Subject: Robot barista coffee kiosk

Hello,

We make small robot arms and the machines around them, and sell through dealers to shopping centres and stations. The dealers want a complete robot barista coffee kiosk that customers can watch at work. We expect to sell 100 a year.

It should make hot and iced coffee with milk, syrup, a printed foam top and a lid, in 8 oz paper cups (80 mm rim, 92 mm high). Aim for 30 drinks an hour, and beans for 45 between refills. The customer takes the cup, 0.6 kg at most, with its foot no higher than 950 mm, so that a wheelchair user can reach it. Front and sides stay open, without glass. Hands will come in, so contact with the robot must stay within ISO/TS 15066.

With its doors shut the kiosk must fit 2.3 m by 2.3 m and a 2.5 m ceiling. It may weigh 1,000 kg dry and must roll into place indoors. A visitor pushing the canopy with 300 N must not leave it bent. Sites offer one 230 V, 32 A supply for the 5.9 kW load and a network lead, but no water or drain.

Dealers already service a two-group espresso machine with 58 mm portafilters: 756 mm wide, 430 deep, 474 high, 58 kg. Please use it. They also fit tools of their own, so the robot must carry 7 kg on an ISO 9409-1-50-4-M6 flange. A technician must be able to change one robot joint on site.

Making cost, bought units included, should stay under 45,000 euros. We can't spend more than 3,000 euros on tooling for any one part, and our paint shop takes nothing over 2.5 m a side.

Regards

---

### What the sites fix

The plan is 2,000 mm square and the roof stands at 2,226 mm. That leaves room for stop buttons on the sides and lets the whole shell enter the paint shop, which takes 2,500 mm a side. The load cases are 7 kg at full reach, a 0.6 kg cup at the hand-over, 300 N on the canopy, and hands through three open windows.

### Getting the cup below 950 mm

The espresso machine and the arm need a counter at working height, here 1,120 mm.

| Hand-over | Result |
|---|---|
| Cup left on the counter | 170 mm too high |
| Arm lowers the cup outside | The hand works among the customers |
| Lift behind the front skin | Cup arrives at 850 mm; chosen |

The platform travels 270 mm at 80 mm/s, so 3.4 s. Cup and moving parts weigh about 1.5 kg, or 15 N, and the drive is set for 70 N. The pickup recess falls 3° to a drain. A collar with a wiper round the lift's post keeps spills out of the drive.

### Who tamps the coffee

If the arm pressed the basket up against a fixed tamper, 150 N at the grinder, 0.8 m from its axis, would ask 120 N m of the shoulder on top of the arm's own weight. A grinder with a built-in tamper takes that force on its own rest. An electric knock box scrapes the basket clean, so no blow passes through the wrist.

### Where the arm stands

Hung from the canopy, the arm would free the counter. But ten light uprights, 1,067 mm tall, sway about 0.5 mm for each 100 N (FL³/3EI), and the portafilter has only 0.5 mm a side in the machine's group. So the arm stands on the counter, on a 12 mm plate between two rails with four legs under them.

The links are 360 and 303.5 mm. The farthest station, under the ice chute, is √(720² + 555²) = 909 mm from the base axis. With the hand level and straight out, the grip reaches about 940 mm with the cup just above the floor of the ice maker's bay.

### Seven kilograms at the shoulder

The flange reaches 663.5 + √(114² + 107²) = 820 mm from the shoulder, so the payload alone, with its centre at the flange, gives 7 × 9.81 × 0.82 = 56 N m. Totals with the arm's own weight are estimates, still to be tested.

| Axis | Needs, N m | Reducer rated, N m | Motor × 100 × 0.7, N m |
|---|---|---|---|
| Base | no weight torque | 87 | 168 |
| Shoulder | 129 | 137 | 168 |
| Elbow | 57 | 87 | 168 |
| Wrist 1 | 15 | 31 | 35 |
| Wrist 2 | 7, payload alone | 31 | 35 |
| Wrist 3 | none with a centred load | 31 | 35 |

One large joint size for the first three axes would be cheapest, but its 87 N m can't hold the shoulder. The shoulder therefore gets the next gearing size, made to order to fit the same 116 mm housing diameter. Hub, brake, encoders and board stay common, which serves the cost aim. The base's crossed roller bearing takes the arm's tilting moment, about 129 N m against an expected 258; its supplier has to confirm that.

The upper arm's thinnest section, 86 outside and 80 inside, sees 13 MPa at the 204 N m peak. A sprung pin brakes each joint through a slipping clutch: 2 × 0.2 × 12 mm × 360 N = 1.7 N m, or 173 N m at a large joint's output.

### One hand for cup and portafilter

A tool changer would cost time and money in every drink. Instead, two 5 mm fingers hold the cup in V-notches and also slide into 5.4 mm grooves in the portafilter's handle. The handle is carried by form, even upside down. A 0.6 kg cup needs 5.9 / (2 × 0.2) = 15 N of the gripper's 50 N. The force that a paper cup stands has to be tried.

### Pieces for 100 kiosks a year

The tooling limit rules out dies for housings and moulds for panels.

| Family | Material | Process | What it asks of the shape |
|---|---|---|---|
| Rails, legs, uprights | S235 tube, wall 2 or 1.5 | sawn, welded | square ends |
| Floor, counter, shelf | S235, 2 mm | laser | parted over a rail |
| Skins, posts, canopy | DC01, mostly 1.5 mm | laser, bent or rolled | constant sections |
| Pickup recess | stainless 304 | laser, bent, welded | falls to its drain |
| Light band | acrylic, 3 mm | laser, bent hot | one radius |
| Joint housings, elbow | A356 | sand cast, milled | cored rooms, machined seats |
| Links, hubs, tool flange | 6061-T6 | turned | round, with spigots or sockets |
| Rotor shafts | C45 | turned, ground | journals at one end |
| Lift platform | acetal | turned | round |

Frame, canopy and skins are welded into one shell and powder coated once; doors, ceiling and lift plate are coated apart. Bolted panels would be easier to replace, but they need more fitting and show their screws.

### Open windows

A light curtain stands in the front posts, and a scanner watches each side window. Either one halts the arm and the lift. Within 500 mm of a window the controller holds the arm to 250 mm/s and 65 N, because a hand can arrive before the arm has stopped. The recess has a curtain of its own. Door sensors and three stop buttons cut espresso machine, ice maker, printer and grinder at once and the arm's 48 V after 0.5 s.

### Leads and hoses

The load draws 5,900 / 230 = 25.7 A. Mains gear sits in a closed steel box, and its leads enter from below. The leads of arm, printer, grinder, knock box and syrup canister pass the counter in sealing grommets. Inside the arm, power and bus run through hollow joints with a 12 mm bore. Two 20 l tanks replace water mains and drain, and the drain hoses fall 2° all the way.

### Building it, and mending it

Frame, canopy and skins are welded and coated. Next come castors and fittings, and the lift, which is aligned on the bench and hung on four studs. Cabinet equipment, lights, arm, appliances and doors follow. Each joint is a closed module, held at each of its two ends by twelve radial screws under a silicone band. Grinder hopper and knock box drawer are served through the left window.

### Check against the brief

| Target | Verdict |
|---|---|
| 2.3 × 2.3 × 2.5 m | Met: 2,068 × 2,034 × 2,226 mm over the stop buttons, doors shut |
| 1,000 kg | Estimated at 700 kg; 800 kg would still pass; to be weighed |
| Dealers' espresso machine | Size met: 756 × 474 mm in an opening of 770 × 615 mm, and 430 mm deep with 58 mm left to the doors' outer face |
| Rolls into place | Met: four castors rated 500 kg each; 700 kg on only two of them is 350 kg each |
| Hot, iced, milk, syrup, foam print, lid | A station for each is in reach, the ice chute by only 30 mm; the hand's way in and the recipes are to be tested |
| Cup foot at 950 mm | Met: 850 mm |
| 0.6 kg cup | Lift met, 15 of 70 N; grip to be tested |
| 7 kg on the ISO flange | To be tested: the shoulder is at 94% of a rating that its supplier must confirm, and at 100% with the load's centre about 140 mm beyond the flange; a load farther out needs a reducer rated above 137 N m |
| 300 N on the canopy | Steel met: uprights 19 MPa if all ten share the push, and 171 MPa if one took it alone, under S235's 235 MPa; lower front fascia, pushed mid-span, about 105 MPa, under the 140 MPa assumed for DC01. Light band, held by silicone alone: to be tested |
| Beans for 45 drinks | Met: 1,000 g / 18 g = 55.6, so 55 full baskets |
| 30 drinks an hour | To be tested: 23 s of movement at full speed for a plain coffee, plus brewing, the other stations and slow zones |
| 230 V, 32 A, no water or drain | Met: 25.7 A, two 20 l tanks |
| ISO/TS 15066 | To be tested with force and pressure measurements, the 5 mm fingers included |
| Joint changed on site | To be tried: screws and plugs only, but the arm must be taught again |
| 45,000 euros; tooling 3,000 a part | Not costed: made pieces, bought units and tooling have to be priced before release. Shared joint pieces, sand castings and bent sheet serve it |

Weak spots: a standing cup has 3 mm under the portafilter, so cup height matters. The rear shelf can sag 2 to 3 mm under the espresso machine, so the arm has to be taught with the machine filled. All 16 relay outputs are used. Large panels have their cut edges dressed by hand. A dented skin can't be unscrewed.

design.py (build123d, millimetres) builds the pieces and their assembly, and ends with product, the parts list, where each made piece names the folder of its shop programs. Its other words: bodies: what moves as one, the first standing still; joins: how the copies of a body hold; joints: a tree, each at 0 in the pose drawn; stops: copies that meet at the end of a range; couples: gears, screws, belts and cables; cables: drawn only; order: each copy with the way it comes from, and how far; show: about six seconds of the product at work; yearly: how many are made in a year; spec: the ratings, loads, sizes and flows of such a product; drives: what moves each axis; tools: tool points with their payload; unit: two parts of one bought reducer or screw. Part 1 of 6:

FILE: design.py
"""Robot barista coffee kiosk: a welded steel booth with a six-axis collaborative arm, a gripper and a cup lift."""

from collections import defaultdict
from functools import cache
from math import acos, asin, atan2, cos, degrees, hypot, radians, sin, tan

from build123d import *


# ---------------------------------------------------------------- sizes of the booth
WIDTH = 2000  # the plan is square
CORNER = 70
SHEET = 1.5  # skins, posts, fascias, the cabinet's doors
PLATE = 2  # floor and counter
THIN = 1.2  # ceiling, electrical box, the appliance bay's doors
ROOF_T = 0.8  # a dust cover on rails 500 apart
BEND = 2  # inside radius on the brake
HALF = WIDTH / 2
PLINTH_Z, SKIN_Z, COUNTER_Z, WINDOW_Z, CEILING_Z = 55, 150, 1120, 2025, 2065
PLINTH_IN, PLINTH_CORNER, PLINTH_LEG = 40, 20, 100
SKIN_LEG = 100  # the front skin wraps this far round each side
SKIN_H = COUNTER_Z - SKIN_Z
FASCIA_H, LIGHT_H, LIGHT_IN, LIGHT_T = 60, 80, 15, 3
LIGHT_PLAY = 2  # over a light band, filled with silicone
FASCIA_END = 75  # from the booth's side to where a straight fascia begins
ROOF_Z = WINDOW_Z + 2 * FASCIA_H + LIGHT_H
ROOF_IN = 20
POST_IN, POST_W, POST_D = 7, 100, 66
WINDOW_X = HALF - POST_IN - POST_W
POST_H = WINDOW_Z - COUNTER_Z
HEADER_DROP, HEADER_LIP = 25, 35
PARTITION_Y = 1455
MID_POST_Y, MID_POST_D = 1440, 60
MID_HOLE_D, MID_HOLE_PITCH, MID_HOLE_Z = 5, 16, {-1: 1700, 1: 1840}  # a pair of holes in the left and in the right mid post
OPENINGS = ((-715, -415, 1625), (-385, 385, 1735), (415, 818, 1897))  # left edge, right edge, top: an empty bay, and those of the espresso machine and the ice dispenser
HATCH, HATCH_CORNER, HATCH_Z = 208, 28, 954
HATCH_W, HATCH_D, HATCH_TOP = 256, 215, 1070
HATCH_FLOOR, HATCH_FALL, HATCH_LAP = 825, 3, 3  # the floor's height at the lift's post, its fall to the drain in degrees, and the sides' lap for the welds
COLLAR_D, COLLAR_BORE, COLLAR_H, COLLAR_HOLE = 30, 18, 16, 30.2  # a standpipe with a wiper keeps spills out of the lift's drive
WIPER_D, WIPER_H, WIPER_GROOVE_W, WIPER_MOUTH, WIPER_LIP = 22, 4, 4.15, 19.5, 2  # the closed groove of a rod wiper 16 x 22 x 4
DRAIN_AT, DRAIN_D, DRAIN_BORE, DRAIN_L = (0, 203), 12, 9, 25
CURTAIN_W, CURTAIN_L, CURTAIN_Y, CURTAIN_PITCH = 16, 200, 52, 140  # a light curtain behind the hatch's edges
BAR_W, BAR_D, BAR_PLAY, BAR_SEAT = 26, 16, 0.5, 7  # the front window's light curtain lies flush in a rebate of each post, ahead of the lift's shaft
BAR_Y, BAR_SCREWS, BAR_LEAD, BAR_WAY_X = 27, (-350, 0, 350), 400, 940  # its screws and its lead, from the post's middle height
SCANNER_AT, SCANNER_W, SCANNER_D, SCANNER_H, SCANNER_DROP = (952, 75), 33, 85, 142, 4  # a scanner behind each front post watches that side's window
SCANNER_SCREWS, SCANNER_LEAD, SCANNER_WAY = [(-25, 20), (25, 20)], (0, 60), 12
SENSOR_W, SENSOR_H, SENSOR_Z, SENSOR_PITCH = 36, 22, 891, 48
LAMP_AT, LAMP_W, LAMP_D, LAMP_RIM = (72, 530), 510, 320, 12
CEILING_FRONT = 45
RIB_W, RIB_H, RIB_L, RIB_Y = 60, 30, 1700, (460, 940)  # on top of the ceiling
CEILING_SCREWS = [(side * 878, y) for side in (-1, 1) for y in (170, 535, 900, 1280)]

TUBE, TUBE_SLIM, TUBE_WALL, TUBE_CORNER = 40, 30, 2, 3
LIGHT_WALL = 1.5  # of the tubes that carry only canopy, partition, doors and lift
FRAME_X, FRAME_Y = 920, PLINTH_IN + SHEET  # middle of the side rails, front of the frame
SEAM_Y = 1477  # floor and counter are parted over this rail
MID_RAIL = 500  # under floor, counter and roof
ARM_AT = (-100, 985)
ARM_RAILS, ARM_LEGS = 200, 260  # the pedestal's rails and legs stand this far apart
ARM_PLATE_W, ARM_PLATE_T = 300, 12
STIFFENER_X, FOOT_W, FOOT_T = 150, 60, 3
LEG_H = SKIN_H - PLATE - TUBE
UPRIGHT_H = ROOF_Z - TUBE - COUNTER_Z + PLATE
FRONT_RAIL, REAR_RAIL, PEDESTAL = FRAME_Y + TUBE / 2, WIDTH - FRAME_Y - TUBE / 2, [ARM_AT[1] + side * ARM_RAILS / 2 for side in (-1, 1)]
OUTER_LEGS = [(x, y) for x in (-FRAME_X, FRAME_X) for y in (FRONT_RAIL, SEAM_Y, REAR_RAIL)]
INNER_LEGS = [(ARM_AT[0] + side * ARM_LEGS / 2, y) for y in PEDESTAL for side in (-1, 1)] + [(-400, SEAM_Y), (400, SEAM_Y)]
POSTS = [(side * way * FRAME_X, HALF - way * (HALF - FRAME_Y - TUBE_SLIM / 2)) for way in (1, -1) for side in (1, -1)]
MULLION_Y = PARTITION_Y + SHEET + TUBE / 2
MULLIONS = [(x, MULLION_Y) for x in (5 - FRAME_X, OPENINGS[0][0] - TUBE_SLIM / 2, *(right + TUBE_SLIM / 2 for _, right, _ in OPENINGS), FRAME_X - 5)]
CASTOR_H, PAD, PAD_T, CASTOR_IN = 98, 140, 12, 95
DOOR_W, DOOR_H, DOOR_U, DOOR_GAP, DOOR_DEEP = 800, 840, -450, 3, 17.5
HINGE_V, HINGE_AXIS, LOCK_IN = 300, 5, 50
HINGE_U = DOOR_U + DOOR_W / 2 + 2
LOCK_U = DOOR_U - DOOR_W / 2 + LOCK_IN
KEEPER_H, KEEPER_LAP, KEEPER_STEP, KEEPER_FOOT, CONTACT_V, CONTACT_PITCH = 120, 15, 10, 20, 28, 22  # the door sensor stands beside the shut cam
CONTACT_W, CONTACT_L, CONTACT_H, CONTACT_BODY = 13, 36, 14, (25, 54, 8)  # its foot, and the flat body that reaches behind the cam
CONTACT_EYE_U, CONTACT_EYE_D, CONTACT_GAP = 12, 10, 2  # its eye looks past the keeper's edge at the cam's broad face
CONTACT_LEAD = (0, CONTACT_L / 2, -CONTACT_H / 2)  # its lead leaves at the other end
DOOR_POSTS = (DOOR_U - DOOR_W / 2 - KEEPER_STEP - TUBE / 2, DOOR_U + DOOR_W / 2 + TUBE / 2)  # behind the keeper and behind the hinges
STOP_AT, STOP_DEEP = (-780, 452), 38  # a stop button over each door, just round the corner from the front
RESET_AT = (-710, 452)  # beside the right one, from where the whole counter is seen
TAB_U, TAB_V, TAB_H = 70, 100, 11  # an earth tab on each side of the hinges' line
FAN_U, FAN, FAN_PITCH = 700, 120, 105  # 120 mm fan frame
PILOT, PILOT_SMALL = 3.8, 2.7  # holes for tapping screws of 4.8 and 3.5

BAY_W, BAY_TOP, JAMB_D = 1490, 1940, 30
BAY_H, JAMB_W, BAY_HINGE_U = BAY_TOP - COUNTER_Z - KEEPER_STEP, WINDOW_X - BAY_W / 2, BAY_W / 2 + 2
BAY_Z, BAY_OPEN = BAY_TOP - BAY_H / 2, 180
VENT_U, VENT_Z, VENT_W, VENT_SLOT, VENT_PITCH, VENT_N = 395, 1757, 224, 4.5, FAN_PITCH / 9, 17
STRIP_W, STRIP_L, LEFT_LATCH_U = 76, 770, 6  # on the right door's edge; the left door locks behind it
RIGHT_LATCH_U = 120  # the right door locks downward
DOOR_RIB_U, DOOR_RIB_W, DOOR_RIB_H, DOOR_RIB_HOLE, DOOR_RIB_PITCH, DOOR_RIB_N = 215, 50, 14, 26, 40, 19
BAY_WAYS, BAY_LOOP_Z = [(x, 1972) for x in (-845, 845, 230)], (1915, 1630)  # the doors' leads rise in the jambs, and hang in a loop along the hinges

LIFT_Y, LIFT_STROKE, SHAFT_BORE = 108, 270, 106
PLATFORM_D, PLATFORM_T, LIFT_POST_D = 102, 10, 16
PLATFORM_Z = COUNTER_Z - LIFT_STROKE - PLATFORM_T
LIFT_OVER = 3  # free travel beyond each limit sensor
COLLAR_TOP = PLATFORM_Z - LIFT_OVER
LIFT_PLATE_W, LIFT_PLATE_T, LIFT_PLATE_Z = 340, 5, (440, 823)
LIFT_STUDS, STUD_HOLE = [(side * STIFFENER_X, z) for side in (-1, 1) for z in (470, 770)], 14  # 3 of play round each stud's flange centres the post from side to side
POST_HOLE, BRIDGE_D, BRIDGE_T = 9, 25, 4  # the play of its screw centres it from front to back; thick plate washers bridge all five holes
STUD_L, STUD_FLANGE, NUT_H, WASHER_T = 16, 1, 5.2, 1.6  # M6
LIFT_FACE = FRAME_Y + LIFT_PLATE_T
RAIL_L, RAIL_H, RAIL_PITCH, RAIL_Z = 320, 16, 40, 663
SLIDER_L, SLIDER_PITCH = 42, (25, 20)
CARRIAGE_W, CARRIAGE_D, CARRIAGE_H, SLIDER_Z = 40, 62, 52, 28
CARRIAGE_Z = RAIL_Z - LIFT_STROKE / 2 - SLIDER_Z
LEAD_Y, MOTOR_Z, MOTOR_PITCH, NUT_CIRCLE = 81, 483, 31, 16  # NEMA 17 face
BRACKET_W, BRACKET_H, BRACKET_D, BRACKET_T, BRACKET_PITCH = 76, 45, 56, 3, 60
LIMIT_X, LIMIT_W, LIMIT_SCREWS, LIMIT_SET = 27, 12, (11, 25), 6  # each sensor is set along two slots, which lie so far from its eye
LIMIT_Z = {way: RAIL_Z + way * (LIFT_STROKE + SLIDER_L) / 2 for way in (-1, 1)}  # the eyes: where the slider's leading edge stands at each end of the stroke

CUP_RIM, CUP_H = 80, 92  # the 8 oz paper cup
CUP_STACKS, LID_STACKS = ((-755, 950), (-755, 1220)), [(712, 885 + 240 * k) for k in range(3)]
CUP_HEAD_Z, LID_HEAD_Z, MAGAZINE_Z, ROD_OVER = 1343, 1400, 2030, 23
HEAD_W, HEAD_H, HEAD_NOSE, HEAD_TAIL, COLUMN_D = 170, 88, 130, 150, 80
THROAT, CUP_SEAT_Z, CUP_SEAT_D, PRESS_D, PRESS_H = CUP_RIM + 5, 70, 70, 98, 12  # a lid dispenser presses the lid home while the cup stands on its seat
COLUMN_X = COLUMN_D / 2 - HEAD_TAIL
COLUMN_FEET = {"Cup": [(COLUMN_X, y) for y in (-25, 25)], "Lid": [(COLUMN_X, y) for y in (-70, 70)]}
COLUMN_WAY = {"Cup": [(COLUMN_X, 0)], "Lid": [(COLUMN_X, -38)]}
ROD_D, RING_D, RING_BORE, RING_T = 10, 124, 70, 4
SOLE_BORE, SOLE_T, SOLE_CIRCLE, ROD_SUNK = 90, 8, 111, 2  # a magazine's foot; the fixed rods end just short of its underside, and are welded from both sides
ROD_HOLE, GATE_HOLE = 10.3, 11.5  # the long rod can tilt in the top ring
ROD_CIRCLE = THROAT + ROD_D  # the rods are flush with the throat
ROD_ANGLES = (60, 300, 180)  # 72 clear between rods. The long one is a gate: it is lifted out of the foot, swung aside and drawn down, and a stack goes in freely
GATE_LIFT = CEILING_Z - MAGAZINE_Z - ROD_OVER
ESPRESSO_AT, ESPRESSO_FEET = (0, 1505), [(x, y) for x in (-265, 265) for y in (70, 360)]
ICE_AT, ICE_FEET = (620, 1510), [(x, y) for x in (-160, 160) for y in (50, 360)]
GRINDER_AT, KNOCK_BOX_AT = [(-827, y) for y in (660, 800)]  # the basket's axis in each; they stand between printer and cup dispenser
STATION_BACK, STATION_FOOT = 95, 15  # their backs are flush with the printer's, at the left window
STATION_FEET, STATION_WAYS = [(x, y) for x in (-50, 45) for y in (-42, 42)], [(-25, y) for y in (-20, 20)]
PRINTER_AT, PRINTER_FEET = (-922, 445), [(x, y) for x in (90, 320) for y in (-110, 110)]
CANISTER_AT, CANISTER_FEET = (682, 580), [(0, -40), (0, 40)]
RINSER_AT, RINSER_FEET = (-404, 234), [(-70, 0), (70, 0)]
CUP_AT, CANISTER_LEAD_AT = (822, 655), (861, 605)
ARM_LEAD_AT, ARM_LEAD_SLANT = (150, 985), 30
ARM_LEAD_D, PRINTER_LEAD_D, CANISTER_LEAD_D = 8, 7, 5  # each pierces a sealing grommet in the counter
SHELF_WAYS = ((0, 1890), (620, 1890), (858, 1560))  # hoses and leads of espresso machine, ice dispenser and canopy
PANEL_X, PANEL_W, PANEL_Z, PANEL_H = 645, 590, 630, 720
PANEL_Y = SEAM_Y + TUBE / 2 + PLATE
DIN_X, DIN_L, DIN_Z, DIN_SCREWS = 620, 440, (860, 650, 440), 360  # top-hat rail 35 x 7.5 to EN 60715
BOX_W, BOX_H, BOX_D, BOX_LIP, BOX_SCREW_IN, COVER_RIM = 480, 700, 200, 24, 10, 14  # its walls are welded tight to the electrical plate
ENTRY_AT, ENTRY_W, ENTRY_D, ENTRY_PITCH, ENTRY_COLUMNS, ENTRY_ROWS = (620, PANEL_Y + 155), 204, 62, 14, 14, 4  # every lead enters from below
ISOLATOR_AT, ISOLATOR_DEEP, ISOLATOR_H = (PANEL_Y + 110, 440), 56, 64  # y and z in the box's left wall
CONTROLLER_AT, FRIDGE_AT, TRAY_AT = (560, 520), (-665, 375), (-675, 768)
CONTROLLER_FEET, PUMP_FEET = [(x, y) for x in (-170, 170) for y in (-128, 128)], [(0, -50), (0, 50)]
STAND_W, STAND_H, FRIDGE_FEET, MILK_OUTLET = 380, 70, 280, (200, -33, 400)  # refrigerator and controller stand above the doors' sills
TRAY_W, TRAY_D, TRAY_H, TRAY_FOOT, TRAY_SCREWS = 344, 560, 40, 24, 400
TANK_L, TANK_W, TANK_H, TANK_PITCH, TANK_NECK_X, TANK_NECK_D, TANK_NECK_H, HOSE_CIRCLE = 340, 165, 390, 170, -115, 56, 30, 29  # side by side behind the left door
DRAIN_HOSES = {"rinser": 16, "espresso": 20, "ice": 16, "hatch": 16}  # outside, round the waste tank's cap; their bores are 12, and 16 for the espresso machine's spigot
DRAIN_FALL, DRAIN_LANE_X, DRAIN_PLAY, SUCTION_HOLE = 2, -600, 0.5, 12.5  # the hoses fall by so many degrees all the way; the tanks breathe past them
TANKS_AT = [(TRAY_AT[0] - 100, TRAY_AT[1] + side * TANK_PITCH / 2) for side in (-1, 1)]
PUMP_X, PUMP_PITCH, PUMP_STAND_W, PUMP_STAND_H, PUMP_STAND_L = -505, 170, 100, 45, 310  # both pumps stand in the leak tray, above its rim
PUMPS_AT, PUMP_Z = [(PUMP_X, TRAY_AT[1] + side * PUMP_PITCH / 2) for side in (1, -1)], SKIN_Z + PLATE + SHEET + PUMP_STAND_H
LEAK_SENSOR_AT = (-585, TRAY_AT[1])
MAINS_AT, PLINTH_LEAD_AT, HATCH_LEAD_AT = (481, PANEL_Y + 24), (975, 1900), (97, 40)
NETWORK_AT, NETWORK_D = (560, PANEL_Y + 176), 7  # the network's lead comes in through the floor, beside the mains cord
MAINS_GLAND, NETWORK_GLAND = 25, 16  # their threads

# ---------------------------------------------------------------- sizes of the arm
SHOULDER_Z, UPPER_ARM, FOREARM, FLANGE_REACH = 120, 360, 303.5, 107
LEAN, DROOP = 20, 18
RATIO = 100
PITCH = {2: 0.4, 2.5: 0.45, 3: 0.5, 4: 0.7, 5: 0.8, 6: 1, 8: 1.25, 12: 1.75}
CLEAR = {2.5: 2.9, 3: 3.4, 4: 4.5, 5: 5.5, 6: 6.6, 8: 9}
HEAD = {2.5: 4.5, 3: 5.5, 4: 7, 5: 8.5, 6: 10, 8: 13}
KEY = {2.5: 2, 3: 2.5, 4: 3, 5: 4, 6: 5, 8: 6}


class Large:
    """Joints 1 to 3. z runs from the reducer's seat to the cap, and the neck points along x."""
    name = "Large"
    d, neck_d, wall = 116, 114, 5
    neck_z, neck_x, rim_z = 66, 70, 119.5
    collar_d, collar, band_d, band_bore = 112, 11.5, 117, 109.5
    socket_d, socket, neck_core, core_from, notch = 100, 18, 92, 22, (44, 67.5)
    radial_m, radial_l = 4, 12
    flange_d, flange_t, flange_circle, flange_n, flange_m, flange_l = 115, 9, 102, 12, 4, 12
    body_d, body_l, crown_d, input_z, input_d, bore = 90, 27.5, 86, 34.5, 42, 29  # reducer
    output_z, output_d, output_circle, output_m, output_l, output_seat = 21, 76, 57, 4, 10, 4.5
    input_circle, input_m, input_l, input_seat, input_deep = 35.5, 3, 16, 12, 4.5
    stator_d, stack, coil_d, coil, gap_d, rotor_bore, liner_d, lead_r = 85, 23, 80.6, 5.5, 63, 51, 95, 36.5  # motor
    bearing_z, posts_r, top_post, board_d, lane = 73, 44, 20, 100, 46
    waist, tube_bore, flare = 86, 80, 40
    waves, motor_ways = 3, 6  # wave washers on the brake's star, and poles of the motor's plug
    rated, peak = 87, 204  # N m: the reducer's rated torque, and its peak


class Shoulder(Large):
    """Joint 2: a large joint with the next size of gearing in it."""
    flange_circle, body_d, body_l, input_z = 106, 98, 36, 41.5  # reducer
    rated, reducer_peak = 137, 333  # N m; the board's current limit holds the joint to the large ones' peak
    own = ("housing", "rotor shaft", "reducer case", "reducer output", "reducer input")  # its other pieces are the large joints'


class Small:
    """Joints 4 to 6."""
    name = "Small"
    d, neck_d, wall = 82, 80.5, 4
    neck_z, neck_x, rim_z = 54, 52, 92.5
    collar_d, collar, band_d, band_bore = 79, 10.5, 83, 77.2
    socket_d, socket, neck_core, core_from, notch = 73, 17, 65, 16, (27, 53.5)
    radial_m, radial_l = 3, 8
    flange_d, flange_t, flange_circle, flange_n, flange_m, flange_l = 81, 7, 73, 12, 3, 8
    body_d, body_l, crown_d, input_z, input_d, bore = 64, 28.5, 58, 35.5, 33, 19  # reducer
    output_z, output_d, output_circle, output_m, output_l, output_seat = 20, 50, 40, 3, 6, 2
    input_circle, input_m, input_l, input_seat, input_deep = 28, 2.5, 25, 19.5, 6.5
    stator_d, stack, coil_d, coil, gap_d, rotor_bore, liner_d, lead_r = 60, 10, 56.4, 4.5, 43, 33, 68, 25.5  # motor
    bearing_z, posts_r, top_post, board_d, lane = 59, 31.5, 12, 71, 30.5
    waist, tube_bore, flare = 66, 56, 28
    waves, motor_ways = 1, 3
    rated, peak = 31, 70  # N m: the reducer's rated torque, and its peak


RIM_SLANT = 7  # the cap meets the housing on a slant
CAP_WALL, CAP_EDGE, GASKET_T, GASKET_GAP = 3, 5, 3, 2  # the foam is squeezed by a third
RADIAL_N, SCREW_SUNK = 12, 0.3  # the screws of a link's socket lie under its band
PEG_D, PEG_L, PEG_DEEP, PEG_PAST, PEG_SLOT = 4, 8, 5.5, 2.5, 4.06  # an m6 dowel in each spigot slides into a slot in the socket, with 0.05 of play
OUTPUT_N, INPUT_N = 12, 6  # threads in the reducers
RUNNING_GAP, SLIP, PRESSED, LEAD_IN = 1, 0.06, 0.03, 0.5
CORD, GROOVE_W, GROOVE_DEEP, GROOVE_AT = 1.5, 2, 1.25, 12  # O-ring on each spigot
SEAL_STEP, SEAL_AT, SEAL_CONE = 0.75, 9.5, 30  # beyond screw holes and slot the socket narrows by a cone, so the O-ring passes them unsqueezed
SEAL_CONE_L = SEAL_STEP / tan(radians(SEAL_CONE))
STATOR_Z, AIR_GAP, MAGNET_OVER, RELIEF_Z, SHAFT_POCKET = 43, 0.6, 2, (19, 41), 12
BEARING_BORE, BEARING_D, BEARING_W, BULKHEAD = 20, 32, 7, 9  # bearing 6804
JOURNAL_D, SEAT_D, SEAT_DEEP = 20.01, 32.02, 7.3  # k5 and H7; the outer ring finds its own depth
SPACER_L, STAR_T, STAR_TIP, STAR_ROOT, STAR_N, FLAT_R = 2.5, 3, 23.5, 17.5, 6, 9
# The star slips between two keyed bronze washers: 2 faces x 0.2 x 12 mm x 120 N a wave washer is 1.7 or 0.6 N m, which is 173 or 58 N m at the joint and at most 82 N on the pin.
FRICTION_D, FRICTION_T, WAVE_BORE, WAVE_T, WAVE_H, WAVE_ROOM, SHIM_T = 28, 1, 20.3, 0.5, 1.5, 3.5, 1
CLIP_T, CLIP_GROOVE_D, CLIP_GROOVE_W = 1.2, 19, 1.3  # DIN 471 for a 20 shaft
BRAKE_ANGLE, BRAKE_R, BRAKE_SCREW_R, BRAKE_SPREAD, BRAKE_FOOT, BRAKE_STROKE = 120, 21, 29, 20, 3, 5
LEAD_ANGLE, POST_ANGLE = 270, 60
PLUG_Y, INLET_Y, INLET_L, BUS_IN_Y = (-4.5, 0.5, 10), 11, 20, 17.5  # +48 V, 0 V and the CAN lead under a board, facing the open neck; the two plugs on top of it
XT30, XT30_PITCH, XT30_H, GH_PITCH, GH_H, VH_PITCH, VH_H = (10.2, 5.2), 5, 16, 1.25, 7.3, 3.96, 16.5  # Amass XT30, JST GH and JST VH, mated
PLUG_TRAVEL, PLUG_WAY_D, PLUG_PLAY = 10, 8, 3  # a pocket in the bulkhead lets the power plug be drawn so far, and 6 frees it
WIRE_D, WIRE_BEND = 1.5, 4.6  # the motor's and the brake's wires come up past the board's edge
ENCODER_L, ABSOLUTE_L, TRACK_D, READER_R, READER_H, READER_GAP, SET_ANGLE = 6, 4, 30, 12, 3, 0.5, 140
LOW_POST, MID_POST, BOARD_T, BOARD_BORE, STRAP_T, STRAP_BORE, INLET_X = 20, 10, 1.6, 17, 1, 16, 21
RETURN_D, RETURN_FIT, RETURN_BORE, BUSH_D, BUSH_L = 14, 0.025, 12, 16, 15  # the tube is ground to f7 for its bush, and passes an XT30 plug (11.1 over corners) beside the CAN lead
BASE_D, BASE_RIM, BASE_CIRCLE, BASE_FOOT, BASE_POCKET, BASE_SOCKET_Z = 158, 29, 132, 12, 22, 15
BASE_FLAT, DOWEL_D, DOWEL_DEEP = 76.5, 6, 10
DOWEL_FIT, DOWEL_FLOAT = 6.03, 1  # the base's rear dowel and the tool flange's stand in radial slots, where they set only the angle
BASE_FRONT, BASE_EARTH_Z, BASE_EARTH_DEEP = 74, 18, 11  # the flat in front, with the earthing screw
BASE_HOLLOW_D, BASE_HOLLOW = 108, 20
ELBOW_X, ELBOW_Z = 55, 80.5  # the elbow's two faces, from where the axes of joint 3 and the forearm cross
TOOL_D, TOOL_BOSS, TOOL_CIRCLE, TOOL_PILOT, TOOL_WALL, TOOL_DOWEL_ANGLE = 76, 63, 50, 31.5, 14, 45  # ISO 9409-1-50-4-M6
TOOL_SOCKET, TOOL_THREAD, TOOL_SEAT_D, TOOL_SEAT_R = 24.5, 12, 14.5, 37  # M12 x 1, whose 11 core passes the socket's bus plug (9.7 over corners)
ADAPTER_D, ADAPTER_T = 72, 10
GRIPPER_W, GRIPPER_H, GRIPPER_L, GRIPPER_LUGS, LUG_T = 46, 40, 85, (30, 50), 5
GUIDE_W, GUIDE_H, GUIDE_L = 56, 34, 12
JAW_X, JAW_W, JAW_L, JAW_PITCH, JAW_STROKE = 20, 16, 22, 10, 22
FINGER_T, FINGER_W, GRIP_ANGLE, GRIP_SHUT, GRIP_AT, GRIP_TIP = 5, 9, 30, 66, 68, 26  # the two notches touch the cup at four points, where it is 70 across

# ---------------------------------------------------------------- sizes of the portafilter and its handle
BASKET_D, BASKET_DEEP, FILTER_D, FILTER_H = 58, 25, 67, 35  # a bottomless 58 mm portafilter for an E61 group
EAR_D, EAR_W, EAR_H, EAR_Z, BAYONET_TURN, BAYONET_PLAY = 75, 24, 6, 23, 45, 0.5  # its two ears lock it with the handle to the front
SHANK_W, SHANK_L, SHANK_STEP, SHANK_LOW, SHANK_THREAD = 18, 60, 43, 14, 16  # the shank is low where it passes under the group's rim
HANDLE_W, HANDLE_H, HANDLE_END, WING_X, STEM_W = 80, 20, 190, 95, 30  # lengths run from the basket's axis
HANDLE_KEY, HANDLE_FIT, HANDLE_SEAT, HANDLE_BORE = 8, 0.2, 106, 15  # keyed on the shank, and held by one M8 screw
FINGER_WAY, FINGER_WAY_DEEP, FINGER_LEAD = FINGER_T + 0.4, 19, 1.5  # a groove in each wing takes a finger
REBATE_X, REBATE_DEEP, REBATE_CORNER = 155, 26, 6.5  # room for the fingers' roots and screws
JAW_PLAY, JAW_WAY_L, JAW_WAY_CORNER, JAW_LEAD, HANDLE_GAP = 1.6, 26, 3.5, 1, 1  # the jaws clamp the stem, each in a slot whose cheek keeps it from being forced open

ON, UNDER = (Align.CENTER, Align.CENTER, Align.MIN), (Align.CENTER, Align.CENTER, Align.MAX)


def hatch_floor(y, below=0):
    """The height of the pickup recess's floor at y, or of a layer so far under its face."""
    return HATCH_FLOOR + (LIFT_Y - y) * tan(radians(HATCH_FALL)) - below / cos(radians(HATCH_FALL))


def floor_z(s):
    return s.bearing_z + BULKHEAD


def board_z(s):
    return floor_z(s) + LOW_POST


def strap_z(s):
    return board_z(s) + BOARD_T + MID_POST


def cap_z(s):
    return strap_z(s) + STRAP_T + s.top_post + CAP_WALL


def star_z(s):
    return s.bearing_z + BEARING_W + SPACER_L + FRICTION_T


def clip_z(s):
    return star_z(s) + STAR_T + FRICTION_T + WAVE_ROOM


def tail_z(s):
    return board_z(s) - READER_H - READER_GAP


def mouth_z(s):
    """Where the driven link's socket begins, below the reducer's seat."""
    return -s.flange_t - RUNNING_GAP


def return_z(s):
    return mouth_z(s) - s.socket, board_z(s) + BOARD_T + READER_H + READER_GAP + ABSOLUTE_L


def seal_d(s):
    """The bore in which a socket's O-ring seals."""
    return s.socket_d - 2 * SEAL_STEP


# ---------------------------------------------------------------- features that many pieces share
def polar(r, angle, z=0):
    return r * cos(radians(angle)), r * sin(radians(angle)), z


def circle_of(d, n, start=None):
    """n points on a bolt circle, which straddle the x axis unless start is given."""
    return [polar(d / 2, (180 / n if start is None else start) + 360 * k / n)[:2] for k in range(n)]


def grid(w, h):
    return [(x, y) for x in (-w / 2, w / 2) for y in (-h / 2, h / 2)]


def shifted(at, points):
    return [(at[0] + x, at[1] + y) for x, y in points]


def facing(origin, z, x=None):
    return Plane(origin, x_dir=x, z_dir=z).location


def sink(d, deep):
    Cylinder(d / 2, deep, align=UNDER, mode=Mode.SUBTRACT)


def tapped(m, deep, pitches=3):
    """A blind thread; its tap drill goes so many pitches deeper."""
    sink(m, deep)
    sink(tap_drill(m), deep + pitches * PITCH[m])


def tap_drill(m):
    return round(m - PITCH[m] + 0.001, 2 if m < 3 else 1)


def countersunk(m, deep, below=0):
    top, r = 1.12 * m + below, CLEAR[m] / 2
    add(Solid.revolve(half_section([(0, 0.4), (top + 0.4, 0.4), (r, r - top), (r, -deep), (0, -deep)]), 360, Axis.Z), mode=Mode.SUBTRACT)


def block(x, y, z, mode=Mode.ADD):
    """A box between three pairs of coordinates."""
    with Locations((sum(x) / 2, sum(y) / 2, sum(z) / 2)):
        Box(abs(x[1] - x[0]), abs(y[1] - y[0]), abs(z[1] - z[0]), mode=mode)


def rod(start, way, d, length, mode=Mode.ADD):
    with Locations(facing(start, way)):
        Cylinder(d / 2, length, align=ON, mode=mode)


def half_section(points):
    """The section of a round piece about z, from (radius, z) points."""
    return Face(Wire.make_polygon([(r, 0, z) for r, z in points]))


def ring(d, bore, length, z=0):
    with BuildPart() as part:
        revolve(half_section([(bore / 2, z), (d / 2, z), (d / 2, z + length), (bore / 2, z + length)]), Axis.Z)
    return part.part


def strip(points, t, radius, plane=Plane.XY):
    """The section of a bent sheet: its middle line through the points, and the inside radius of its bends."""
    points = [Vector(p) for p in points]
    ways = [(b - a).normalized() for a, b in zip(points, points[1:])]
    with BuildSketch(plane) as section:
        with BuildLine():
            starts, ends = ([p + Vector(-u.Y, u.X) * side for side in (-t / 2, t / 2)] for p, u in ((points[0], ways[0]), (points[-1], ways[-1])))
            for here, end, side in zip(starts, ends, (-t / 2, t / 2)):
                for corner, u, v in zip(points[1:], ways, ways[1:]):
                    axis = u.cross(v).normalized()
                    before, after = u.cross(axis), v.cross(axis)
                    centre, r = corner - (before + after) * (radius + t / 2) / (1 + u.dot(v)), radius + t / 2 - side * axis.Z
                    Line(here, centre + before * r)
                    ThreePointArc(centre + before * r, centre + (u - v).normalized() * r, here := centre + after * r)
                Line(here, end)
            Line(*starts)
            Line(*ends)
        make_face()
    return section.sketch


def radial_places(s, r, z):
    """Where the screws of a socket stand, each looking outward."""
    return [facing((x, y, z), (x, y, 0), (0, 0, 1)) for x, y in circle_of(2 * r, RADIAL_N)]


def peg_place(s, z):
    """Where the dowel stands in a spigot, looking outward."""
    return facing((s.socket_d / 2, 0, z), (1, 0, 0), (0, 0, 1))


def radial_thread(s):
    """A link tube's threads are blind, so that none passes the O-ring by: size, depth, and the drill's pitches beyond."""
    return s.radial_m, round(s.radial_l + SCREW_SUNK - (s.collar_d - s.socket_d) / 2 + 1.5 * PITCH[s.radial_m], 2), 1.6


def socket_outline(s, z=0):
    """Points down a socket from its face at z: lead-in, the bore with the screw holes, the cone, and the O-ring's bore."""
    r, seal = s.socket_d / 2, seal_d(s) / 2
    return [(x, z - deep) for x, deep in ((r + LEAD_IN, 0), (r, LEAD_IN), (r, SEAL_AT), (seal, SEAL_AT + SEAL_CONE_L), (seal, s.socket))]


def cut_socket(s, face):
    """A link's socket below that face: stepped bore, seat of the band, countersunk radial holes, and the dowel's slot with its lead-in."""
    r, side, deep = s.socket_d / 2, PEG_SLOT / 2, s.collar / 2 + PEG_PAST
    revolve(half_section([(0, 0), *socket_outline(s), (0, -s.socket)]).moved(face), Axis(face), mode=Mode.SUBTRACT)
    add(ring(s.d + 10, s.collar_d, s.collar, -s.collar).moved(face), mode=Mode.SUBTRACT)
    with Locations(*[face * at for at in radial_places(s, s.collar_d / 2, -s.collar / 2)]):
        countersunk(s.radial_m, s.collar_d / 2 - r + 1, SCREW_SUNK)
    flank = [(side + LEAD_IN, 0), (side, -LEAD_IN), (side, -deep)]
    slot = Face(Wire.make_polygon([(r - 1, way * y, z) for way in (1, -1) for y, z in flank[::way]]))
    add(Solid.extrude(slot, (s.collar_d / 2 - r + 1, 0, 0)).moved(face), mode=Mode.SUBTRACT)


def spigot_outline(s, z, way, length):
    """Points along a spigot from its root at z: the step down to the sealing land, the O-ring's groove, then the lead-in."""
    r, land, groove, step = (s.socket_d - SLIP) / 2, (seal_d(s) - SLIP) / 2, seal_d(s) / 2 - GROOVE_DEEP, SEAL_AT - LEAD_IN
    along = [(r, 0), (r, step), (land, step + SEAL_CONE_L), (land, GROOVE_AT), (groove, GROOVE_AT), (groove, GROOVE_AT + GROOVE_W), (land, GROOVE_AT + GROOVE_W), (land, length - 1), (land - 1, length)]
    return [(x, z + way * a) for x, a in along]


# ---------------------------------------------------------------- the arm's made pieces
def neck_face(s):
    return facing((s.neck_x, 0, s.neck_z), (1, 0, 0), (0, 0, 1))


def rim_plane(s):
    return Plane((0, 0, s.rim_z), x_dir=(cos(radians(RIM_SLANT)), 0, sin(radians(RIM_SLANT))), z_dir=(-sin(radians(RIM_SLANT)), 0, cos(radians(RIM_SLANT))))


def housing_steps(s):
    """The bores from the reducer's side, as (diameter, depth): reducer, stator, end windings, bearing, shaft."""
    return [(s.body_d, RELIEF_Z[0] + 1), (s.stator_d, STATOR_Z + s.stack), (s.coil_d + 2, s.bearing_z), (SEAT_D, s.bearing_z + SEAT_DEEP), (BEARING_D - 4, floor_z(s))]


def brake_screws():
    return [polar(BRAKE_SCREW_R, BRAKE_ANGLE + side * BRAKE_SPREAD)[:2] for side in (-1, 1)]


def post_places(s):
    return circle_of(2 * s.posts_r, 3, POST_ANGLE)


@cache
def housing_skin(s):
    """Barrel and neck as cast."""
    with BuildPart() as skin:
        Cylinder(s.d / 2, s.rim_z + s.d / 2 * tan(radians(RIM_SLANT)) + 1, align=ON, rotation=(0, 0, 180))
        rod((0, 0, s.neck_z), (1, 0, 0), s.neck_d, s.neck_x)
        fillet(skin.edges().filter_by(GeomType.BSPLINE), 3)
    return skin.part


def neck_room(s, stock=0):
    """The cored room between the neck and the wall round the motor, with the notch for the cables."""
    with BuildPart() as notch:
        block((s.notch[0], s.d / 2), (-7, 7), (s.notch[1], floor_z(s) + 8))
        fillet(notch.edges(), 2)
    with BuildPart() as room:
        rod((s.core_from, 0, s.neck_z), (1, 0, 0), s.neck_core, s.neck_x - s.core_from)
        fillet(room.edges().group_by(Axis.X)[0], 2.5)
        Cylinder(s.liner_d / 2, floor_z(s) + stock, align=ON, mode=Mode.SUBTRACT, rotation=(0, 0, 180))
        add(notch.part)
    return room.part


def relief(s):
    """The cored room between the reducer's seat and the stator's."""
    with BuildPart() as room:
        with Locations(Location((0, 0, RELIEF_Z[0]), 180)):
            Cylinder(s.d / 2 - s.wall, RELIEF_Z[1] - RELIEF_Z[0], align=ON)
        fillet(room.edges().filter_by(GeomType.CIRCLE), 2)
    return room.part


def plug_way(s):
    """The middle of the floor of the pocket under the power plug, which is milled through the neck."""
    x, y = neck_plugs(s)[0]
    return x - XT30[1] / 2 - PLUG_PLAY, y, board_z(s) - XT30_H - PLUG_TRAVEL + PLUG_WAY_D / 2


def housing(s):
    with BuildPart() as part:
        add(housing_skin(s))
        split(bisect_by=rim_plane(s), keep=Keep.BOTTOM)
        for d, deep in housing_steps(s):
            Cylinder(d / 2, deep, align=ON, mode=Mode.SUBTRACT)
        Cone(s.body_d / 2 + LEAD_IN, s.body_d / 2, LEAD_IN, align=ON, mode=Mode.SUBTRACT)
        rod((0, 0, floor_z(s)), (0, 0, 1), s.d - 2 * s.wall, s.rim_z, Mode.SUBTRACT)
        add(neck_room(s), mode=Mode.SUBTRACT)
        add(relief(s), mode=Mode.SUBTRACT)
        cut_socket(s, neck_face(s))
        with BuildSketch(Plane(plug_way(s), x_dir=(0, 1, 0), z_dir=(1, 0, 0))):
            SlotCenterToCenter(XT30[0], PLUG_WAY_D)
        extrude(amount=s.neck_x - plug_way(s)[0], mode=Mode.SUBTRACT)
        with Locations(*[facing(at, (0, 0, -1)) for at in circle_of(s.flange_circle, s.flange_n)]):
            tapped(s.flange_m, 2 * s.flange_m + 1.5)
        with Locations((0, 0, floor_z(s))):
            with Locations(*post_places(s)):
                tapped(3, 7)
            with Locations(*brake_screws()):
                tapped(2.5, 5.8)
            with Locations(polar(s.lead_r, LEAD_ANGLE)):
                sink(5.5, BULKHEAD)
    return part.part


def cap_outline(s):
    low = s.rim_z - s.d / 2 * tan(radians(RIM_SLANT)) - 1
    inner = s.d / 2 - s.wall + 0.5
    return [(0, cap_z(s)), (s.d / 2, cap_z(s)), (s.d / 2, low), (inner, low), (inner, cap_z(s) - CAP_WALL), (0, cap_z(s) - CAP_WALL)]


def cap(s):
    with BuildPart() as part:
        revolve(half_section(cap_outline(s)), Axis.Z)
        fillet(part.edges().filter_by(GeomType.CIRCLE).group_by(Axis.Z)[-1], CAP_EDGE)
        split(bisect_by=rim_plane(s).offset(GASKET_GAP), keep=Keep.TOP)
        with Locations(*[(x, y, cap_z(s)) for x, y in post_places(s)]):
            countersunk(3, CAP_WALL)
    return part.part


def gasket(s):
    return ring(s.d, s.d - 2 * s.wall + 1, GASKET_T)


def band(s):
    """Stretched over a socket's screws."""
    with BuildPart() as part:
        add(ring(s.band_d, s.band_bore, s.collar - 0.5))
        chamfer(part.edges().filter_by(GeomType.CIRCLE).group_by(SortBy.RADIUS)[-1], 0.8)
    return part.part


def hub_outline(s):
    top, cavity, bore = mouth_z(s), s.crown_d / 2 + 1, RETURN_D / 2
    inside = [(bore, top - s.socket), (bore, -s.output_z), (s.output_d / 2, -s.output_z), (s.output_d / 2, 2 - s.output_z - LEAD_IN), (s.output_d / 2 + LEAD_IN, 2 - s.output_z), (cavity, 2 - s.output_z), (cavity, top)]
    return spigot_outline(s, top, -1, s.socket) + inside


def hub(s):
    """Sits on the reducer's output and carries the next link's socket."""
    with BuildPart() as part:
        revolve(half_section(hub_outline(s)), Axis.Z)
        with Locations(*[facing((x, y, mouth_z(s) - s.socket), (0, 0, -1)) for x, y in circle_of(s.output_circle, OUTPUT_N)]):
            sink(CLEAR[s.output_m], s.socket)
            sink(HEAD[s.output_m] + 0.5, s.socket - mouth_z(s) - s.output_z - s.output_seat)
        with Locations(*radial_places(s, s.socket_d / 2, mouth_z(s) - s.collar / 2)):
            sink(s.radial_m, (s.socket_d - s.crown_d) / 2)
        with Locations(peg_place(s, mouth_z(s) - s.collar / 2)):
            sink(PEG_D - PRESSED, (s.socket_d - s.crown_d) / 2)
    return part.part

def rotor_shaft_outline(s, stock=0):
    """With that stock a side for grinding on the journal and in the seat of the bush."""
    seat, end, tail = STATOR_Z - MAGNET_OVER, STATOR_Z + s.stack + MAGNET_OVER, tail_z(s)
    rotor, journal, collar, front = (s.rotor_bore - 0.03) / 2, JOURNAL_D / 2 + stock, BEARING_BORE / 2 + 1.5, s.input_z - 2
    outside = [(s.rotor_bore / 2 + 2, front), (s.rotor_bore / 2 + 2, seat), (rotor, seat), (rotor, end - LEAD_IN), (rotor - LEAD_IN, end), (collar, end), (collar, s.bearing_z), (journal, s.bearing_z), (journal, tail - LEAD_IN - stock), (JOURNAL_D / 2 - LEAD_IN, tail)]
    inside = [(BUSH_D / 2 - stock, tail), (BUSH_D / 2 - stock, tail - BUSH_L), (7.5, tail - BUSH_L), (7.5, s.input_z), (s.input_d / 2, s.input_z), (s.input_d / 2, front)]
    return outside + inside


def shaft_pocket(s):
    """Depth of the ring-shaped pocket under the rotor, in which the screws' heads lie."""
    return STATOR_Z + s.stack + MAGNET_OVER - s.input_z - s.input_seat


def rotor_shaft(s):
    """Screwed to the reducer's input; carries rotor, bearing, brake star and encoder ring."""
    with BuildPart() as part:
        revolve(half_section(rotor_shaft_outline(s)), Axis.Z)
        if deep := shaft_pocket(s):
            add(ring(s.input_circle + SHAFT_POCKET, s.input_circle - SHAFT_POCKET, deep, s.input_z + s.input_seat), mode=Mode.SUBTRACT)
        with Locations(*[(x, y, s.input_z + s.input_seat) for x, y in circle_of(s.input_circle, INPUT_N)]):
            sink(CLEAR[s.input_m], s.input_seat)
        add(ring(BEARING_D, CLIP_GROOVE_D, CLIP_GROOVE_W, clip_z(s) + CLIP_T - CLIP_GROOVE_W), mode=Mode.SUBTRACT)
        block((FLAT_R, BEARING_BORE), (-BEARING_BORE, BEARING_BORE), (star_z(s) - FRICTION_T - 0.5, tail_z(s)), Mode.SUBTRACT)
    return part.part


def return_tube(s):
    """Brings the output's angle back to the absolute encoder and lines the cables' way."""
    low, high = return_z(s)
    return ring(RETURN_D - RETURN_FIT, RETURN_BORE, high - low, low)


@cache
def make_brake_star():
    """Free on the shaft, and taken along by the friction washers."""
    with BuildPart() as star:
        with BuildSketch():
            Circle(STAR_ROOT)
            with PolarLocations(STAR_TIP / 2, STAR_N, start_angle=30):
                RectangleRounded(STAR_TIP - 0.4, 5, 1)
            Circle(BEARING_BORE / 2 + 0.1, mode=Mode.SUBTRACT)
        extrude(amount=STAR_T)
    return star.part


@cache
def make_friction_washer():
    """Keyed on the rotor shaft's flat."""
    with BuildPart() as washer:
        with BuildSketch():
            Circle(FRICTION_D / 2)
            with BuildSketch(mode=Mode.SUBTRACT):
                Circle(BEARING_BORE / 2 + 0.1)
                with Locations((FLAT_R + 0.1, 0)):
                    Rectangle(5, BEARING_BORE, align=(Align.MIN, Align.CENTER), mode=Mode.SUBTRACT)
        extrude(amount=FRICTION_T)
    return washer.part


def cable_plate(s):
    """The leads are tied to it where they leave the return tube."""
    with BuildPart() as plate:
        with BuildSketch():
            Circle(13)
            with PolarLocations(s.posts_r / 2, 3, start_angle=POST_ANGLE):
                SlotCenterToCenter(s.posts_r, 8)
            Circle(STRAP_BORE / 2, mode=Mode.SUBTRACT)
            with Locations(*post_places(s)):
                Circle(CLEAR[3] / 2, mode=Mode.SUBTRACT)
            with PolarLocations(18, 3, start_angle=POST_ANGLE):
                SlotOverall(6, 2, mode=Mode.SUBTRACT)
        extrude(amount=STRAP_T)
    return plate.part


def board_flat(s):
    """The board's flat side clears the spigot in the neck."""
    return min(s.neck_x - s.socket - 0.5, s.board_d / 2 - 0.5)


def board_side(s):
    """Two more flats let the motor's and the brake's wires by."""
    return s.lead_r + 7.5


def neck_plugs(s):
    """The middles of the power plug and of the bus plug under a board."""
    return (s.lane, (PLUG_Y[0] + PLUG_Y[1]) / 2), (s.lane - 1.5, PLUG_Y[2])


def inlet_pins():
    """+48 V and 0 V on top of a board."""
    return [(INLET_X + side * XT30_PITCH / 2, INLET_Y) for side in (1, -1)]


def motor_pins(s):
    return [(VH_PITCH * (k - (s.motor_ways - 1) / 2), -s.lead_r) for k in range(s.motor_ways)]


def servo_board(s):
    with BuildPart() as board:
        add(ring(s.board_d, BOARD_BORE, BOARD_T))
        block((-s.d, board_flat(s)), (-board_side(s), board_side(s)), (0, BOARD_T), Mode.INTERSECT)
        for d, points in ((3.2, post_places(s)), (1.9, inlet_pins()), (1.8, [(s.lane, y) for y in PLUG_Y[:2]]), (1.7, motor_pins(s))):
            with Locations(*points):
                Hole(d / 2)
    return board.part


def link_outline(s, length):
    """The upper half of a waisted link between two sockets, from the flare's wide end round by the bore to the waist."""
    top, end = length / 2, length / 2 + s.socket - 0.5
    return [(s.d / 2, top - 4), (s.d / 2, top), *spigot_outline(s, top, 1, s.socket - 0.5), (s.tube_bore / 2, end), (s.tube_bore / 2, 0), (s.waist / 2, 0), (s.waist / 2, top - 4 - s.flare)]


def link(s, length):
    outline = link_outline(s, length)
    with BuildPart() as part:
        with BuildSketch(Plane.XZ):
            with BuildLine():
                Polyline(*outline)
                turn = (Vector(outline[0]) + Vector(outline[-1])) / 2
                TangentArc(outline[-1], turn, tangent=(0, 1))
                TangentArc(outline[0], turn, tangent=(0, -1))
            make_face()
            mirror(about=Plane.XZ)
        revolve(axis=Axis.Z)
        for side in (-1, 1):
            with Locations(*radial_places(s, s.socket_d / 2, side * (length + s.collar) / 2)):
                tapped(*radial_thread(s))
            with Locations(peg_place(s, side * (length + s.collar) / 2)):
                sink(PEG_D - PRESSED, PEG_DEEP)
    return part.part


UPPER_TUBE = UPPER_ARM - 2 * Large.neck_x
FOREARM_TUBE = FOREARM - ELBOW_Z - Small.neck_x
ELBOW_FACES = (facing((ELBOW_X, 0, 0), (1, 0, 0), (0, 0, 1)), Location((0, 0, ELBOW_Z), 180))


def elbow_sweep(large, small, fullness):
    """A circle of the large diameter that turns a quarter and narrows to the small one, square to both ends."""
    x, z = ELBOW_X - Large.collar, ELBOW_Z - Small.collar
    halves = []
    for side in (-1, 1):
        net = []
        for far, across in ((1, 0), (1, 2 * side), (-1, 2 * side), (-1, 0)):
            start, end = Vector(x, across * large / 2, -far * large / 2), Vector(-far * small / 2, across * small / 2, z)
            net.append([start, start + Vector(fullness * (end.X - x), 0, 0), end + Vector(0, 0, fullness * (start.Z - z)), end])
        halves.append(Face.make_bezier_surface(net, [[w] * 4 for w in (1, 1 / 3, 1 / 3, 1)]))
    rims = [e for half in halves for e in half.edges() if abs(e.center().Y) > 1]
    ends = [Face(Wire([e for e in rims if abs(e.center().dot(way) - at) < 0.001])) for way, at in ((Vector(1, 0, 0), x), (Vector(0, 0, 1), z))]
    return Solid(Shell(halves + ends)).fix()


def elbow_skin():
    return elbow_sweep(Large.d, Small.d, 0.55)


def elbow_room():
    return elbow_sweep(Large.neck_core, Small.neck_core, 0.64)


@cache
def make_elbow():
    with BuildPart() as elbow:
        add(elbow_skin())
        add(elbow_room(), mode=Mode.SUBTRACT)
        for s, face in zip((Large, Small), ELBOW_FACES):
            add(ring(s.collar_d, s.neck_core, s.collar, -s.collar).moved(face))
            cut_socket(s, face)
    return elbow.part


BASE_H = SHOULDER_Z - Large.neck_z + mouth_z(Large)
BASE_OUTLINE = [(BASE_HOLLOW_D / 2, 0), (BASE_D / 2 - 1, 0), (BASE_D / 2, 1), (BASE_D / 2, BASE_RIM - 2), (BASE_D / 2 - 2, BASE_RIM), (Large.d / 2 + 3, BASE_H - Large.collar), (Large.collar_d / 2, BASE_H - Large.collar), (Large.collar_d / 2, BASE_H),
                *socket_outline(Large, BASE_H), (Large.neck_core / 2, BASE_H - Large.socket), (Large.neck_core / 2, BASE_HOLLOW), (BASE_HOLLOW_D / 2, BASE_HOLLOW)]
BASE_BOLTS, BASE_DOWELS = circle_of(BASE_CIRCLE, 4), circle_of(BASE_CIRCLE, 2)  # four M8 on a 132 circle
POCKET_R = BASE_CIRCLE / 2 + 3


@cache
def make_base():
    with BuildPart() as base:
        revolve(half_section(BASE_OUTLINE), Axis.Z)
        cut_socket(Large, Location((0, 0, BASE_H)))
        with BuildSketch(Plane.XY.offset(BASE_FOOT)):
            with PolarLocations(POCKET_R + 10, 4, start_angle=45):
                SlotCenterToCenter(20, BASE_POCKET)
        extrude(amount=BASE_H, mode=Mode.SUBTRACT)
        with Locations(*BASE_BOLTS):
            Hole(CLEAR[8] / 2)
        with BuildSketch():  # a slot and a hole for the dowels
            with Locations(BASE_DOWELS[0]):
                SlotCenterToCenter(DOWEL_FLOAT, DOWEL_FIT, rotation=90)
            with Locations(BASE_DOWELS[1]):
                Circle(DOWEL_FIT / 2)
        extrude(amount=DOWEL_DEEP, mode=Mode.SUBTRACT)
        block((BASE_FLAT, BASE_D), (-BASE_D, BASE_D), (0, BASE_H), Mode.SUBTRACT)
        rod((BASE_FLAT, 0, BASE_SOCKET_Z), (-1, 0, 0), 20, 15, Mode.SUBTRACT)  # M20 x 1.5 for the connector
        rod((BASE_FLAT, 0, BASE_SOCKET_Z), (-1, 0, 0), 18.5, 36, Mode.SUBTRACT)
        block((-BASE_D, BASE_D), (-BASE_D, -BASE_FRONT), (0, BASE_H), Mode.SUBTRACT)
        with Locations(facing((0, -BASE_FRONT, BASE_EARTH_Z), (0, -1, 0))):
            tapped(4, BASE_EARTH_DEEP)
    return base.part


TOOL_L = FLANGE_REACH - Small.neck_z + mouth_z(Small)
TOOL_ROOM = 58
TOOL_OUTLINE = [(0, 5 - TOOL_L), (TOOL_PILOT / 2, 5 - TOOL_L), (TOOL_PILOT / 2, LEAD_IN - TOOL_L), (TOOL_PILOT / 2 + LEAD_IN, -TOOL_L), (TOOL_BOSS / 2 - LEAD_IN, -TOOL_L), (TOOL_BOSS / 2, LEAD_IN - TOOL_L), (TOOL_BOSS / 2, 5 - TOOL_L), (TOOL_D / 2 - 2, 5 - TOOL_L), (TOOL_D / 2, 7 - TOOL_L),
                (TOOL_D / 2, -Small.socket - 2), (Small.collar_d / 2, -Small.socket), (Small.collar_d / 2, 0), *socket_outline(Small), (TOOL_ROOM / 2, -Small.socket), (TOOL_ROOM / 2, TOOL_WALL - TOOL_L), (0, TOOL_WALL - TOOL_L)]
TOOL_BOLTS, TOOL_DOWEL = circle_of(TOOL_CIRCLE, 4, 0), polar(TOOL_CIRCLE / 2, TOOL_DOWEL_ANGLE)[:2]


@cache
def make_tool_flange():
    with BuildPart() as flange:
        revolve(half_section(TOOL_OUTLINE), Axis.Z)
        cut_socket(Small, Location())
        with Locations(*[facing((x, y, -TOOL_L), (0, 0, -1)) for x, y in TOOL_BOLTS]):
            tapped(6, 8.5)
        with Locations(facing((*TOOL_DOWEL, -TOOL_L), (0, 0, -1))):
            sink(DOWEL_D, DOWEL_DEEP)
        rod((0, TOOL_SEAT_R, -TOOL_SOCKET), (0, 1, 0), TOOL_SEAT_D, 5, Mode.SUBTRACT)  # seat and thread of the tool's connector
        rod((0, TOOL_SEAT_R, -TOOL_SOCKET), (0, -1, 0), TOOL_THREAD, 12, Mode.SUBTRACT)
    return flange.part


ADAPTER_OUTLINE = [(0, -4), (TOOL_PILOT / 2 - 0.52, -4), (TOOL_PILOT / 2 - 0.02, -3.5), (TOOL_PILOT / 2 - 0.02, 0), (ADAPTER_D / 2, 0), (ADAPTER_D / 2, ADAPTER_T - 1), (ADAPTER_D / 2 - 1, ADAPTER_T), (10, ADAPTER_T), (10, ADAPTER_T - 3), (0, ADAPTER_T - 3)]


@cache
def make_gripper_adapter():
    with BuildPart() as adapter:
        revolve(half_section(ADAPTER_OUTLINE), Axis.Z)
        with Locations(*[(x, y, ADAPTER_T) for x, y in TOOL_BOLTS]):
            sink(CLEAR[6], ADAPTER_T)
            sink(11, 6.5)
        with Locations(*grid(*GRIPPER_LUGS)):
            Hole(2)
        with BuildSketch():
            with Locations(TOOL_DOWEL):
                SlotCenterToCenter(DOWEL_FLOAT, DOWEL_FIT, rotation=TOOL_DOWEL_ANGLE)
        extrude(amount=ADAPTER_T, mode=Mode.SUBTRACT)
    return adapter.part


@cache
def make_finger():
    """Lies flat under a jaw: y runs forward from the jaw's root, and x = 0 is midway between the shut fingers."""
    inner, outer = JAW_X - JAW_W / 2, JAW_X + JAW_W / 2
    notch, wide = GRIP_SHUT / 2 / cos(radians(GRIP_ANGLE)), FINGER_W / cos(radians(GRIP_ANGLE))
    slope = tan(radians(GRIP_ANGLE))
    tip = notch - GRIP_TIP * slope
    with BuildPart() as finger:
        with BuildSketch() as outline:
            Polygon((inner, 0), (outer, 0), (outer, GRIP_AT - (notch + wide - outer) / slope), (notch + wide, GRIP_AT), (tip + wide, GRIP_AT + GRIP_TIP),
                    (tip, GRIP_AT + GRIP_TIP), (notch, GRIP_AT), (inner, GRIP_AT - (notch - inner) / slope), align=None)
            fillet(outline.vertices().filter_by_position(Axis.Y, JAW_L, 2 * GRIP_AT), 2)
            with Locations(*[(JAW_X, JAW_L / 2 + side * JAW_PITCH / 2) for side in (-1, 1)]):
                Circle(CLEAR[4] / 2, mode=Mode.SUBTRACT)
        extrude(amount=FINGER_T)
    return finger.part


HANDLE_START, JAW_WAY_W = SHANK_L - HANDLE_KEY, JAW_W + JAW_PLAY


@cache
def make_portafilter_handle():
    """The fingers slide into it along x and carry it; its origin lies under the basket's middle."""
    edge, stem, cheek = HANDLE_W / 2, STEM_W / 2, STEM_W / 2 + JAW_WAY_W
    low, high = (HANDLE_H - FINGER_WAY) / 2, (HANDLE_H + FINGER_WAY) / 2
    with BuildPart() as handle:
        block((HANDLE_START, HANDLE_END), (0, stem), (0, HANDLE_H))
        block((WING_X, HANDLE_END), (0, edge), (0, HANDLE_H))
        with BuildSketch():
            with Locations((REBATE_X, edge - REBATE_DEEP)):
                RectangleRounded(HANDLE_W, HANDLE_W, REBATE_CORNER, align=Align.MIN)
        extrude(amount=high, mode=Mode.SUBTRACT)
        with BuildSketch() as slot:
            root, mouth = HANDLE_END - JAW_WAY_L, HANDLE_END - JAW_LEAD
            Polygon((root, stem), (mouth, stem), (HANDLE_END, stem - JAW_LEAD), (HANDLE_END, cheek + JAW_LEAD), (mouth, cheek), (root, cheek), align=None)
            fillet(slot.vertices().group_by(Axis.X)[0], JAW_WAY_CORNER)
        extrude(amount=HANDLE_H, mode=Mode.SUBTRACT)
        with BuildSketch(Plane.XZ.offset(-edge)):
            Polygon((WING_X, low), (REBATE_X - FINGER_LEAD, low), (REBATE_X, low - FINGER_LEAD), (HANDLE_END, low), (HANDLE_END, high + FINGER_LEAD), (HANDLE_END - FINGER_LEAD, high), (WING_X, high), align=None)
        extrude(amount=FINGER_WAY_DEEP, mode=Mode.SUBTRACT)
        mirror(about=Plane.XZ)
        key = (SHANK_W + HANDLE_FIT) / 2
        with BuildSketch():
            flank = [(HANDLE_START, key + LEAD_IN), (HANDLE_START + LEAD_IN, key), (SHANK_L, key)]
            Polygon(*[(x, -way * y) for way in (1, -1) for x, y in flank[::way]], align=None)
        extrude(amount=HANDLE_H, mode=Mode.SUBTRACT)
        rod((SHANK_L, 0, HANDLE_H / 2), (1, 0, 0), CLEAR[8], HANDLE_END, Mode.SUBTRACT)
        rod((HANDLE_SEAT, 0, HANDLE_H / 2), (1, 0, 0), HANDLE_BORE, HANDLE_END, Mode.SUBTRACT)
    return handle.part


@cache
def make_upper_arm_tube():
    return link(Large, UPPER_TUBE)


@cache
def make_forearm_tube():
    return link(Small, FOREARM_TUBE)


@cache
def make_large_housing():
    return housing(Large)


@cache
def make_shoulder_housing():
    return housing(Shoulder)


@cache
def make_small_housing():
    return housing(Small)


@cache
def make_large_cap():
    return cap(Large)


@cache
def make_small_cap():
    return cap(Small)


@cache
def make_large_gasket():
    return gasket(Large)


@cache
def make_small_gasket():
    return gasket(Small)


@cache
def make_large_band():
    return band(Large)


@cache
def make_small_band():
    return band(Small)


@cache
def make_large_hub():
    return hub(Large)


@cache
def make_small_hub():
    return hub(Small)


@cache
def make_large_rotor_shaft():
    return rotor_shaft(Large)


@cache
def make_shoulder_rotor_shaft():
    return rotor_shaft(Shoulder)


@cache
def make_small_rotor_shaft():
    return rotor_shaft(Small)


@cache
def make_large_return_tube():
    return return_tube(Large)


@cache
def make_small_return_tube():
    return return_tube(Small)


@cache
def make_large_cable_plate():
    return cable_plate(Large)


@cache
def make_small_cable_plate():
    return cable_plate(Small)


@cache
def make_large_servo_board():
    return servo_board(Large)


@cache
def make_small_servo_board():
    return servo_board(Small)


# ---------------------------------------------------------------- the booth's made pieces
def box_tube(w, h, length, wall=TUBE_WALL):
    with BuildPart() as tube:
        with BuildSketch():
            RectangleRounded(w, h, TUBE_CORNER)
            RectangleRounded(w - 2 * wall, h - 2 * wall, TUBE_CORNER - wall, mode=Mode.SUBTRACT)
        extrude(amount=length)
    return tube.part


@cache
def make_side_rail():
    return box_tube(TUBE, TUBE, WIDTH - 2 * FRAME_Y)


@cache
def make_cross_rail():
    return box_tube(TUBE, TUBE, 2 * FRAME_X - TUBE)


@cache
def make_front_rail():
    return box_tube(TUBE, TUBE, FRAME_X - STIFFENER_X)


@cache
def make_leg():
    return box_tube(TUBE, TUBE, LEG_H)


@cache
def make_skin_stiffener():
    return box_tube(TUBE, TUBE, LEG_H + TUBE - PLATE - FOOT_T, LIGHT_WALL)


@cache
def make_stiffener_foot():
    return sheet(FOOT_W, TUBE, FOOT_T)


@cache
def make_upright():
    return box_tube(TUBE, TUBE_SLIM, UPRIGHT_H, LIGHT_WALL)


@cache
def make_left_lintel():
    return box_tube(TUBE, TUBE_SLIM, OPENINGS[0][1] - OPENINGS[0][0], LIGHT_WALL)
